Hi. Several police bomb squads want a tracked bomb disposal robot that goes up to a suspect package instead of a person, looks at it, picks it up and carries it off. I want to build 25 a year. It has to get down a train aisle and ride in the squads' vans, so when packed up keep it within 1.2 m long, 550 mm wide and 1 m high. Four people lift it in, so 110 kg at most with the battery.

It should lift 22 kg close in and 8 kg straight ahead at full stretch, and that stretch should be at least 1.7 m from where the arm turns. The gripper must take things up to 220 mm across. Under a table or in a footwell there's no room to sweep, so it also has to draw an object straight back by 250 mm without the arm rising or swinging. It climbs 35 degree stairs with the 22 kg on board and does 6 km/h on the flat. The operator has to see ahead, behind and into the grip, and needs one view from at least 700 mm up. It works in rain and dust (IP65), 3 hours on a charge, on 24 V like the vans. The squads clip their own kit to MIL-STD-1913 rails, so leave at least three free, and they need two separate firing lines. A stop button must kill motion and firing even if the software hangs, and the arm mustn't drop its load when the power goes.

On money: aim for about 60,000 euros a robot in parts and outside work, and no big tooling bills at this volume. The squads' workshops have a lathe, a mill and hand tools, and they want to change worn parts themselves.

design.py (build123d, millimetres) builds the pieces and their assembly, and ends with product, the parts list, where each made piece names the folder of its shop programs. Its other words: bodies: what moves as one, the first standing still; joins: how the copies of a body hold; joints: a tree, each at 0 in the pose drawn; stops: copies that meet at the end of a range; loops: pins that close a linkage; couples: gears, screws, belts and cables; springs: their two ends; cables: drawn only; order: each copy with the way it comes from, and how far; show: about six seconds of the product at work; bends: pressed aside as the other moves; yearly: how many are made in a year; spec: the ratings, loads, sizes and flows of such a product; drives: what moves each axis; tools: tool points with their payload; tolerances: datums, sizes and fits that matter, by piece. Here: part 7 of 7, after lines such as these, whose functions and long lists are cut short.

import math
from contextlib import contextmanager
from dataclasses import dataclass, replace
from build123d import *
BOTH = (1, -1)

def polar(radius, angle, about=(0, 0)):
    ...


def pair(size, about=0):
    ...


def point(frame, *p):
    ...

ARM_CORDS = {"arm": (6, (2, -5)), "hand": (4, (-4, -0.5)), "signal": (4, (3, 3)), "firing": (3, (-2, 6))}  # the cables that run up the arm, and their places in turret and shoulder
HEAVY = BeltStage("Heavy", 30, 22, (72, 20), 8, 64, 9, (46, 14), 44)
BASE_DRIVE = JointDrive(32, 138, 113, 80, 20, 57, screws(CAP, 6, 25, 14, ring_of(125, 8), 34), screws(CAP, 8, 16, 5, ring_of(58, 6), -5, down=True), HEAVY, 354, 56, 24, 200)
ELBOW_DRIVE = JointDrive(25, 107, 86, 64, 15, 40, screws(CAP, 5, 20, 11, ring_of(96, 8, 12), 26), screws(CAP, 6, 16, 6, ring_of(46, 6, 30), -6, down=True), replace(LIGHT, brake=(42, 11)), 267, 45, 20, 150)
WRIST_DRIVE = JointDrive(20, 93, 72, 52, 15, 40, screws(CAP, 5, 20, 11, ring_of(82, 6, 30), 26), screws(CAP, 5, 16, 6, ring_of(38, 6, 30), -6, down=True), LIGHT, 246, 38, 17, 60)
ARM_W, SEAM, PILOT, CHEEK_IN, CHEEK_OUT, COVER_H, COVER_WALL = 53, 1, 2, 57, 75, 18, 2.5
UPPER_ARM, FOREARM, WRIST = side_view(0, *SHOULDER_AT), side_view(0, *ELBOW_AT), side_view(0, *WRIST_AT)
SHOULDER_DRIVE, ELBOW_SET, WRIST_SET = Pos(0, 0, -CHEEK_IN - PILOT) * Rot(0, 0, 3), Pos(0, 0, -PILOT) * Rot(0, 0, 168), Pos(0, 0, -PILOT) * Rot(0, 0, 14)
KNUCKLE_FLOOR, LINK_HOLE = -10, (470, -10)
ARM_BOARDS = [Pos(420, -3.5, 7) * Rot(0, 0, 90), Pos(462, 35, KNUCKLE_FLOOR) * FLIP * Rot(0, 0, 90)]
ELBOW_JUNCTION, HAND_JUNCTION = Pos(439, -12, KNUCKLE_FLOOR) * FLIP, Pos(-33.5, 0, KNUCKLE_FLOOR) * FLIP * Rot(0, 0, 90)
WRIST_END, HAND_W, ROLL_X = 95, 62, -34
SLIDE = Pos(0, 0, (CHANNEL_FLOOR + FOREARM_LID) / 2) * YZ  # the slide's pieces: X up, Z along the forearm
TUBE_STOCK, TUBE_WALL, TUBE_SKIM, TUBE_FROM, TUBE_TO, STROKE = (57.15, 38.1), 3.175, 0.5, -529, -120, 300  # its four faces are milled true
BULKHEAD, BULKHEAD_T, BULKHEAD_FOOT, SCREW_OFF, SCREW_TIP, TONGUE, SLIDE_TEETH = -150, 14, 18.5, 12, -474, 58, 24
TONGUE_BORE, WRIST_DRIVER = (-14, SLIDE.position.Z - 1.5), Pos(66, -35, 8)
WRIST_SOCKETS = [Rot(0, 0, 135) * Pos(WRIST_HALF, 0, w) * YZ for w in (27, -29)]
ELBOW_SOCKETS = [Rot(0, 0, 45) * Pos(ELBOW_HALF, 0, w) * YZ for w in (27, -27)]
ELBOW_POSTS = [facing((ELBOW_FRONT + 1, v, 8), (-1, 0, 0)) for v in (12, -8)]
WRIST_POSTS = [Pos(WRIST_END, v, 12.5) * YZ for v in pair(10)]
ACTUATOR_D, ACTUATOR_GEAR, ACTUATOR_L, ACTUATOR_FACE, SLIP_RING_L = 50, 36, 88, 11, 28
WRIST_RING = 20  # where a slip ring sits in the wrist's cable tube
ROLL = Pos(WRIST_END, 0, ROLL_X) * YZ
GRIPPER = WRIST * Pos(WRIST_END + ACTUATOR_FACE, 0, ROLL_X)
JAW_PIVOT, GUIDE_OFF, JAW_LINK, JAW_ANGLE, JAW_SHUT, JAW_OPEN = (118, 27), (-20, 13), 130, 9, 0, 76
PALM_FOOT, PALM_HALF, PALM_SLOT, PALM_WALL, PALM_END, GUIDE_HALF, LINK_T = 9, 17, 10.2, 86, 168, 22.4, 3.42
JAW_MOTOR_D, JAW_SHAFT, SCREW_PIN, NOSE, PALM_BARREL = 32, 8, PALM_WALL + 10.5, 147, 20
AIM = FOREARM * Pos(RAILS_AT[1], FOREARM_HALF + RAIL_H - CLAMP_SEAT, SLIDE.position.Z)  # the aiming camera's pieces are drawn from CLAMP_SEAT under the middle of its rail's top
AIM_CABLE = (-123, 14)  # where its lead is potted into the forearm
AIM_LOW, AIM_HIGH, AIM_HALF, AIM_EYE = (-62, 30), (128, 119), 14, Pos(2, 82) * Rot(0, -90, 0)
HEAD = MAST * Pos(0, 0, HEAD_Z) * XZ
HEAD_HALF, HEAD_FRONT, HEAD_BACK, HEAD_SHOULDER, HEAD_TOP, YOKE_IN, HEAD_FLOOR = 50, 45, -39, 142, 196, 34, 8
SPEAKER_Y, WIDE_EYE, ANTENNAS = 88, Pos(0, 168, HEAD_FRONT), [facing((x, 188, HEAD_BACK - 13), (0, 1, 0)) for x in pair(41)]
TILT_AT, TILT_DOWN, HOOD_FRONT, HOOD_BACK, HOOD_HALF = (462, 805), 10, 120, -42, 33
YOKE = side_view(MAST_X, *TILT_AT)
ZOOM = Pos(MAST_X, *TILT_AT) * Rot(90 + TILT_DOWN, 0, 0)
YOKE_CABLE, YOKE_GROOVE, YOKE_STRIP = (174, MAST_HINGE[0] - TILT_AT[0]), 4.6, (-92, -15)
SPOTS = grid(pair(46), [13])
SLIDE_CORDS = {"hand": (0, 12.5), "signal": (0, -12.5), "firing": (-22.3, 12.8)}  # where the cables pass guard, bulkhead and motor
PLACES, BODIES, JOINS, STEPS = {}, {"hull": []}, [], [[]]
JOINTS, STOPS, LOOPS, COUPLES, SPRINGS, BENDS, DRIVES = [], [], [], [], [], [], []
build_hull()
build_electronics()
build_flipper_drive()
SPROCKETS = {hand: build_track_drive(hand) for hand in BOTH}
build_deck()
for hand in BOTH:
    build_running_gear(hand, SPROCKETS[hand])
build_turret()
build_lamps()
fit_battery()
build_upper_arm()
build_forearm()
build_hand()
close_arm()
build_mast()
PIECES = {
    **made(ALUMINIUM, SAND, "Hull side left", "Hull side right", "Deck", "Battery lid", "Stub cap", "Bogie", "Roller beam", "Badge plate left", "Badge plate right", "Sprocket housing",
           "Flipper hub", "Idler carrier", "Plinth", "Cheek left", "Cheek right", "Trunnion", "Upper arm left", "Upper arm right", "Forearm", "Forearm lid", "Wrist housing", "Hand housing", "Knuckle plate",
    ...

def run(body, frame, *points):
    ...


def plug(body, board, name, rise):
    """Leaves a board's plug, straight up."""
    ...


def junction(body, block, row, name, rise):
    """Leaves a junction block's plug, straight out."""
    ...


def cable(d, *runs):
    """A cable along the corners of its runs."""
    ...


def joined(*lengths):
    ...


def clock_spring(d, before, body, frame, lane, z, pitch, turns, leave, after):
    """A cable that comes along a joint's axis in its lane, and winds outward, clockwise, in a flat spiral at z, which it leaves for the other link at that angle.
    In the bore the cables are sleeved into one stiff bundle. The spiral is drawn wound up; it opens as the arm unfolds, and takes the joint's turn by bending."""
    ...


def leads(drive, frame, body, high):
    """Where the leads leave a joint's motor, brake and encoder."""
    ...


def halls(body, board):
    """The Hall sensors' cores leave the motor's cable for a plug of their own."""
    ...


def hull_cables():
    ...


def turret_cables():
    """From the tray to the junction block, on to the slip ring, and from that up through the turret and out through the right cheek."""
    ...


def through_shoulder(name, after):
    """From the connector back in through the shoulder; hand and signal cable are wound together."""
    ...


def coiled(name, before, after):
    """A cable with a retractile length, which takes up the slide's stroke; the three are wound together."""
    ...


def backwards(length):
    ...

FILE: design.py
def arm_cables():
    upper, fore, wrist, hand = (lambda *points, on=on: run(*on, *points) for on in (("upper arm", UPPER_ARM), ("forearm", FOREARM), ("slide", WRIST), ("hand", WRIST)))
    shoulder, elbow = (lambda name, rise, board=board: plug("upper arm", UPPER_ARM * board, name, rise) for board in ARM_BOARDS)
    riser, palm = (lambda row, name, rise, on=on: junction(*on, row, name, rise) for on in (("upper arm", UPPER_ARM * ELBOW_JUNCTION), ("hand", WRIST * HAND_JUNCTION)))
    high, sizes = ARM_W + COVER_H - COVER_WALL - 3, {"motor": 4, "brake": 2, "encoder": 2, **{name: d for name, (d, _) in ARM_CORDS.items()}}
    lanes = {"motor": (4.5, 3.5), "brake": (0, 6.5), "encoder": (-5.5, 3), "hand": (4.5, -1.5), "signal": (0.5, -6), "firing": (-4, -3)}
    layers = {"brake": -32, "encoder": -35, "firing": -39, "signal": -43.5, "hand": -48, "motor": -53}
    through_elbow = lambda name, before, after: clock_spring(sizes[name], before + fore((*lanes[name], high)), "upper arm", FOREARM, lanes[name], layers[name], 4.2, 9 / sizes[name], -25, after)
    wrist_ring = lambda body, v, *heights: run(body, WRIST, *((0, v, w) for w in heights))
    to_riser = lambda name, v, hole: through_shoulder(name, upper((84, 44 + v / 2, 42), (108, 44 + v / 2, 42), (138, v, 42), (176, v, 23), (376, v, 23), (384, v - 14, 52), (*polar(6.5, hole, LINK_HOLE), 52),
                                                                  (*polar(6.5, hole, LINK_HOLE), -50)) + riser(1, name, 18)[::-1])
    from_tongue = lambda v, w: wrist(*((u, TONGUE_BORE[0] + v, TONGUE_BORE[1] + w) for u in (WRIST_END + TONGUE + 2, 74)))
    driver = lambda u, v, z=high: run("slide", WRIST * WRIST_DRIVER, (u, v, 12), (u, v, z - WRIST_DRIVER.position.Z))
    behind = lambda body, place, deep: run(body, place, (0, 3, -5), (0, 3, -deep))
    elbow_fork, wrist_fork, bus_fork, signal_fork = fore((-62, -20, high)), wrist((74, -12, 52)), palm(0, "hand", 24), palm(0, "signal", 24)
    elbow_splice, aim_splice, wrist_splice, driver_splice = fore((-20, -14, high)), fore((-108, -10.5, 14)), wrist((20, -11, high)), wrist((70, -19, 46))  # each fork and splice is crimped, and potted in a moulded boot
    slip_ring = lambda v: run("hand", WRIST * ROLL, (v, 0, -ACTUATOR_L - 12), (v, 0, -SLIP_RING_L))
    shoulder_leads = {**leads(BASE_DRIVE, UPPER_ARM * SHOULDER_DRIVE, "upper arm", 96),
                      "encoder": run("upper arm", UPPER_ARM * SHOULDER_DRIVE, (-HEAVY.encoder_post, 4, HEAVY.z + 4), (-HEAVY.encoder_post, 46, HEAVY.z + 4), (70, 46, HEAVY.z + 4))}  # under the spirals
    return [through_shoulder("arm", upper((100, 4, 38), (371, 2, 37)) + shoulder("in", 31)[::-1]),
            *(to_riser(*way) for way in (("hand", 0, 90), ("signal", 6, 270), ("firing", 12, 0))),
            *(cable(d, lead, way, upper((160, v, w), (366, v, w)), shoulder(name, rise)[::-1]) for (name, lead), d, way, v, w, rise in
              zip(shoulder_leads.items(), (5, 2, 2), (upper((134, 29, 37)), upper((134, -20, 29)), upper((140, 40, 29))), (11, 1, 11), (37, 30, 30), (26, 26, 20))),
            cable(6, shoulder("out", 38), upper((*LINK_HOLE, 55), (*LINK_HOLE, -57)), elbow("in", 47)[::-1]),
            *(halls("upper arm", UPPER_ARM * board) for board in ARM_BOARDS),
            *(through_elbow(name, lead, elbow(name, 43 if name == "motor" else 28)[::-1]) for name, lead in leads(ELBOW_DRIVE, FOREARM * ELBOW_SET, "forearm", high + PILOT).items()),
            joined(backwards(through_elbow("hand", fore((-36, -17, high)), riser(0, "hand", 26)[::-1])),
                   coiled("hand", fore((-48, -20.5, high), (-76, -27, high), (-92, -26, 39)), from_tongue(-4, 3) + driver_splice)),
            cable(4, driver_splice, wrist((66, -20, high)), wrist_ring("slide", 2.5, high, WRIST_RING + SLIP_RING_L)),
            through_elbow("signal", elbow_splice, riser(0, "signal", 26)[::-1]),
            cable(4, elbow_splice, fore((-74, -33, high), (-79, -29, 14), (-98, -21, 14)), aim_splice),
            coiled("signal", aim_splice, from_tongue(-4, -2) + wrist((56, -20, 30), (56, -20, high)) + wrist_splice),
            cable(4, wrist_splice, wrist_ring("slide", -2.5, high, WRIST_RING + SLIP_RING_L)),
            *(cable(4, wrist_ring("hand", v, WRIST_RING, -48), palm(1, name, 16)[::-1]) for name, v in zip(("signal", "hand"), pair(2.5))),
            through_elbow("firing", elbow_fork, riser(0, "firing", 26)[::-1]),
            coiled("firing", elbow_fork + fore((-82, -23, high), (-96, -22.3, 39.3)), from_tongue(3, 2) + wrist_fork),
            cable(2, run("forearm", FOREARM * SLIDE, (*SLIDE_CORDS["hand"], BULKHEAD - 98), (-SCREW_OFF, 0, BULKHEAD - 102), (-SCREW_OFF, 0, BULKHEAD - 92))),
            cable(3, driver_splice, driver(9, 7, 40)[::-1]),
            *(cable(sizes[name], lead, way, driver(u, 4)[::-1]) for (name, lead), u, way in
              zip(leads(WRIST_DRIVE, WRIST * WRIST_SET, "slide", high + PILOT).items(), (-3, 4, -9), (wrist((42, 24, high), (46, -6, high)), [], wrist((-10, -26, high))))),
            *(cable(2, elbow_fork, fore((-93, -12, 64)), run("forearm", FOREARM * Pos(0, 0, ARM_W) * place, (0, 0, -12), (0, 0, -7))) for place in ELBOW_POSTS),
            *(cable(2, wrist_fork, wrist((75, -14, high)), run("slide", WRIST * Pos(0, 0, ARM_W) * place, (0, 0, -12), (0, 0, -7))) for place in WRIST_POSTS),
            cable(2, behind("forearm", FOREARM * ELBOW_SOCKETS[0], 12), fore((*polar(44, 45), 63), (26, -20, high)), elbow_splice),
            cable(2, behind("upper arm", FOREARM * ELBOW_SOCKETS[1], 22), run("upper arm", FOREARM, (22, -40, -24), (8, -52, -48)), riser(0, "sockets", 20)[::-1]),
            cable(2, behind("slide", WRIST * WRIST_SOCKETS[0], 12), wrist((*polar(38, 135), 63), (20, 16, high)), wrist_splice),
            cable(2, behind("hand", WRIST * WRIST_SOCKETS[1], 16), hand((-32, 24, -46)), palm(0, "sockets", 14)[::-1]),
            cable(3, run("forearm", AIM * AIM_EYE, (-11, 0, -24), (-14, 0, -27), (-33, 0, -27)), fore((*AIM_CABLE, -9), (*AIM_CABLE, 13), (-120, 4, 14)), aim_splice),
            cable(3, bus_fork, run("hand", WRIST * ROLL, (-14, 0, -ACTUATOR_L - 12), (-14, 0, -ACTUATOR_L))),
            cable(3, bus_fork, slip_ring(-2)),
            cable(2, signal_fork, slip_ring(2)),
            cable(3, run("gripper", GRIPPER, (-ACTUATOR_FACE, 0, 2), (PALM_WALL - 64, 0, 2))),
            cable(2, run("gripper", GRIPPER, (-ACTUATOR_FACE, 0, -2), (16, 0, -2), (16, 0, -PALM_BARREL - 6), (40, 0, -PALM_BARREL - 1.2), (NOSE + 30, 0, -PALM_BARREL - 1.2), (NOSE + 30, 0, -7)))]


def mast_cables():
    head, zoom = lambda *points: run("head", HEAD, *points), lambda *points: run("zoom camera", ZOOM, *points)
    radio, top = HEAD_BACK + 18, 128
    return [cable(3, head((0, SLIP_RING_L, 0), (0, 75, 0), (0, 75, radio))),
            cable(3, head((18, 70, radio), (18, 70, 0), (18, HEAD_FLOOR + 34, 0))),
            cable(3, head((10, 100, radio), (10, 100, HEAD_FRONT - 22))),
            cable(3, head((0, top, -28), (0, WIDE_EYE.position.Y, -28)), run("head", HEAD * WIDE_EYE, (0, 0, -24))),
            *(cable(2, head((hand * 16, top, -33), (hand * 16, 148, -33), (hand * 16, 152, -50)), run("head", HEAD * place, (0, 0, -32), (0, 0, -8))) for hand, place in zip(BOTH, ANTENNAS[::-1])),
            cable(3, head((8, top, -25), (8, *YOKE_CABLE), (YOKE_IN + 6, *YOKE_CABLE)), run("head", YOKE, (0, 0, YOKE_IN + 6)), zoom((-17, 0, 0), (-17, 0, 36))),
            cable(3, zoom((8, 0, 36), (8, 0, 23.5))),
            *(cable(2, zoom((x * 26 / abs(x), y, HOOD_FRONT - 8), (x * 35 / abs(x), y, HOOD_FRONT - 8))) for x, y in SPOTS)]


product = {
    "name": "Tracked bomb disposal robot",
    "yearly": 25,
    "pieces": PIECES,
    "bodies": BODIES,
    # The lead nuts and all screws but the latches', whose nuts are closed, are set in threadlocker, which also seals their holes; plinth, housings, arm halves and covers are bedded in liquid gasket
    "joins": JOINS,
    "joints": JOINTS,
    "stops": STOPS,
    "loops": LOOPS,
    "couples": COUPLES,
    "springs": SPRINGS,
    "bends": BENDS,
    # The knuckles hold no larger reducers. With 8 kg at full reach, shoulder and elbow give 310 and 190 Nm: over their rated torque and under their repeated peak, so such lifts are short duty
    # (15 s in 2 minutes), and the brakes hold between them. Stairs of 40 degrees take about 35 Nm at each sprocket, likewise for a short time.
    "drives": DRIVES,
    "tools": [{"on": "Palm-1", "at": point(GRIPPER, JAW_PIVOT[0] + JAW_LINK + 80, 0, 0), "payload_kg": 8}],  # at full reach ahead, flippers down; 22 kg close in; 4 kg to the side, where the controller keeps the slide in
    # Battery, 25.2 V (29.4 when full) 200 A, enabled by the main switch (4 mm) -> contactor (9 mm) -> drive rail: track controller, 2 x 73 A peak -> track motors with brakes and encoders (10 mm).
    #   The chopper (5 mm) holds the rail at 32 V when the motors feed it: 420 W at most before losses, down stairs with 22 kg at 0.5 m/s. Each drive board has a 33 V suppressor besides.
    # Charging inlet (6 mm) -> 20 A fuse -> the contactor's battery side: a charger or an outside 24 V fills the pack in place, or swings the arm off a dead one.
    # Contactor -> 50 A fuse -> power board, which fuses four 24 V buses, each with CAN, and the brake rail; all Mini-Fit contacts are of the 13 A kind. All fuses are changed through the hatches.
    #   Hull, 17 A, fuse 20 A, 6 mm: drive boards 1 and 2, for flipper and turret. Arm, 15 A, fuse 15 A, 6 mm: drive boards 3 and 4, for shoulder and elbow.
    #   Each board has a cable to its motor with Hall sensors (4 to 6 mm), its brake (2 mm) and its output encoder (2 mm); every plug passes the 18 mm cable tubes.
    #   Hand, 7.5 A, fuse 7.5 A, 4 mm: the wrist driver (motor, brake, encoder) and the drivers within slide, roll and jaws; 2.5 A pass the wrist's and the roll's slip ring, on three ways to each pole.
    #   Mast, 2 A, fuse 3 A, 6 mm: the drivers within fold, pan and tilt; two ways of the slip ring to each pole.
    #   Brake rail, 2.5 A, fuse 4 A, through the stop relay: the track controller's enable (3 mm), and a core of the hull, arm and hand buses, which alone feeds their brake outputs.
    # Battery -> 10 A fuse -> 5 A fuse on the power board -> logic rail 24 V: both lamps (3 mm), and three short-proof 12 V 2 A converters: for the computer, for the mast's radio and cameras,
    #   and for the sockets (2 mm) and the arm's signal cable. There is no fan.
    # Logic rail -> both stop buttons in series -> the self-holding stop relay -> the contactor's coil and the firing unit. A stop so cuts drives, brake rail and firing unit without software.
    #   The relay stays off when the button is released, until the console sends a reset; the power board reads the buttons, the relay and the brake rail.
    # The arm's harness parts at a junction block by the battery's well, at the connector under the cheek cover, and at junction blocks under the riser cover and the hand cover.
    #   It passes turret and wrist by slip rings, and shoulder and elbow by clock springs, with 0.6 m or more of free cable for their 200 degrees.
    # Video is single-pair Ethernet. The computer's switch takes the driving and rear cameras (3 mm), the aiming and jaw cameras (two pairs of the 4 mm signal cable, beside 12 V and the
    #   sockets' CAN), and the radio (a pair of the mast's cable), which takes the head's two cameras.
    # Firing: one channel for each pair of terminals, in a screened 3 mm cable that touches no other circuit. The firing unit shorts both while it has no supply, and until the arming key
    #   is turned (3 mm) and the console sends arm and then fire.
    "cables": hull_cables() + turret_cables() + arm_cables() + mast_cables(),
    "order": STEPS[0],
    "tolerances": {"together": [["Flipper hub", "Flipper shaft"]]},
    "show": [{"move": {"left sprocket": 360, "right sprocket": 360, "flipper": 5, "pan": 30, "tilt": 20, "elbow": 50, "wrist": 90}, "seconds": 1.6},
             {"move": {"shoulder": 130, "elbow": 112, "slide": STROKE, "wrist": 195, "roll": 90, "jaws": 55, "flipper": 0, "mast": 12, "pan": -15, "tilt": -10}, "seconds": 2.2},
             {"move": {"jaws": 5}, "seconds": 0.6},
             {"move": {"shoulder": 85, "elbow": 80, "slide": 60, "wrist": 175, "turret": -35, "mast": 0, "pan": -30, "tilt": 5}, "seconds": 1.6}],
    "spec": {"grams": 98000, "volts": 24, "ip": 65, "run_hours": 3}}
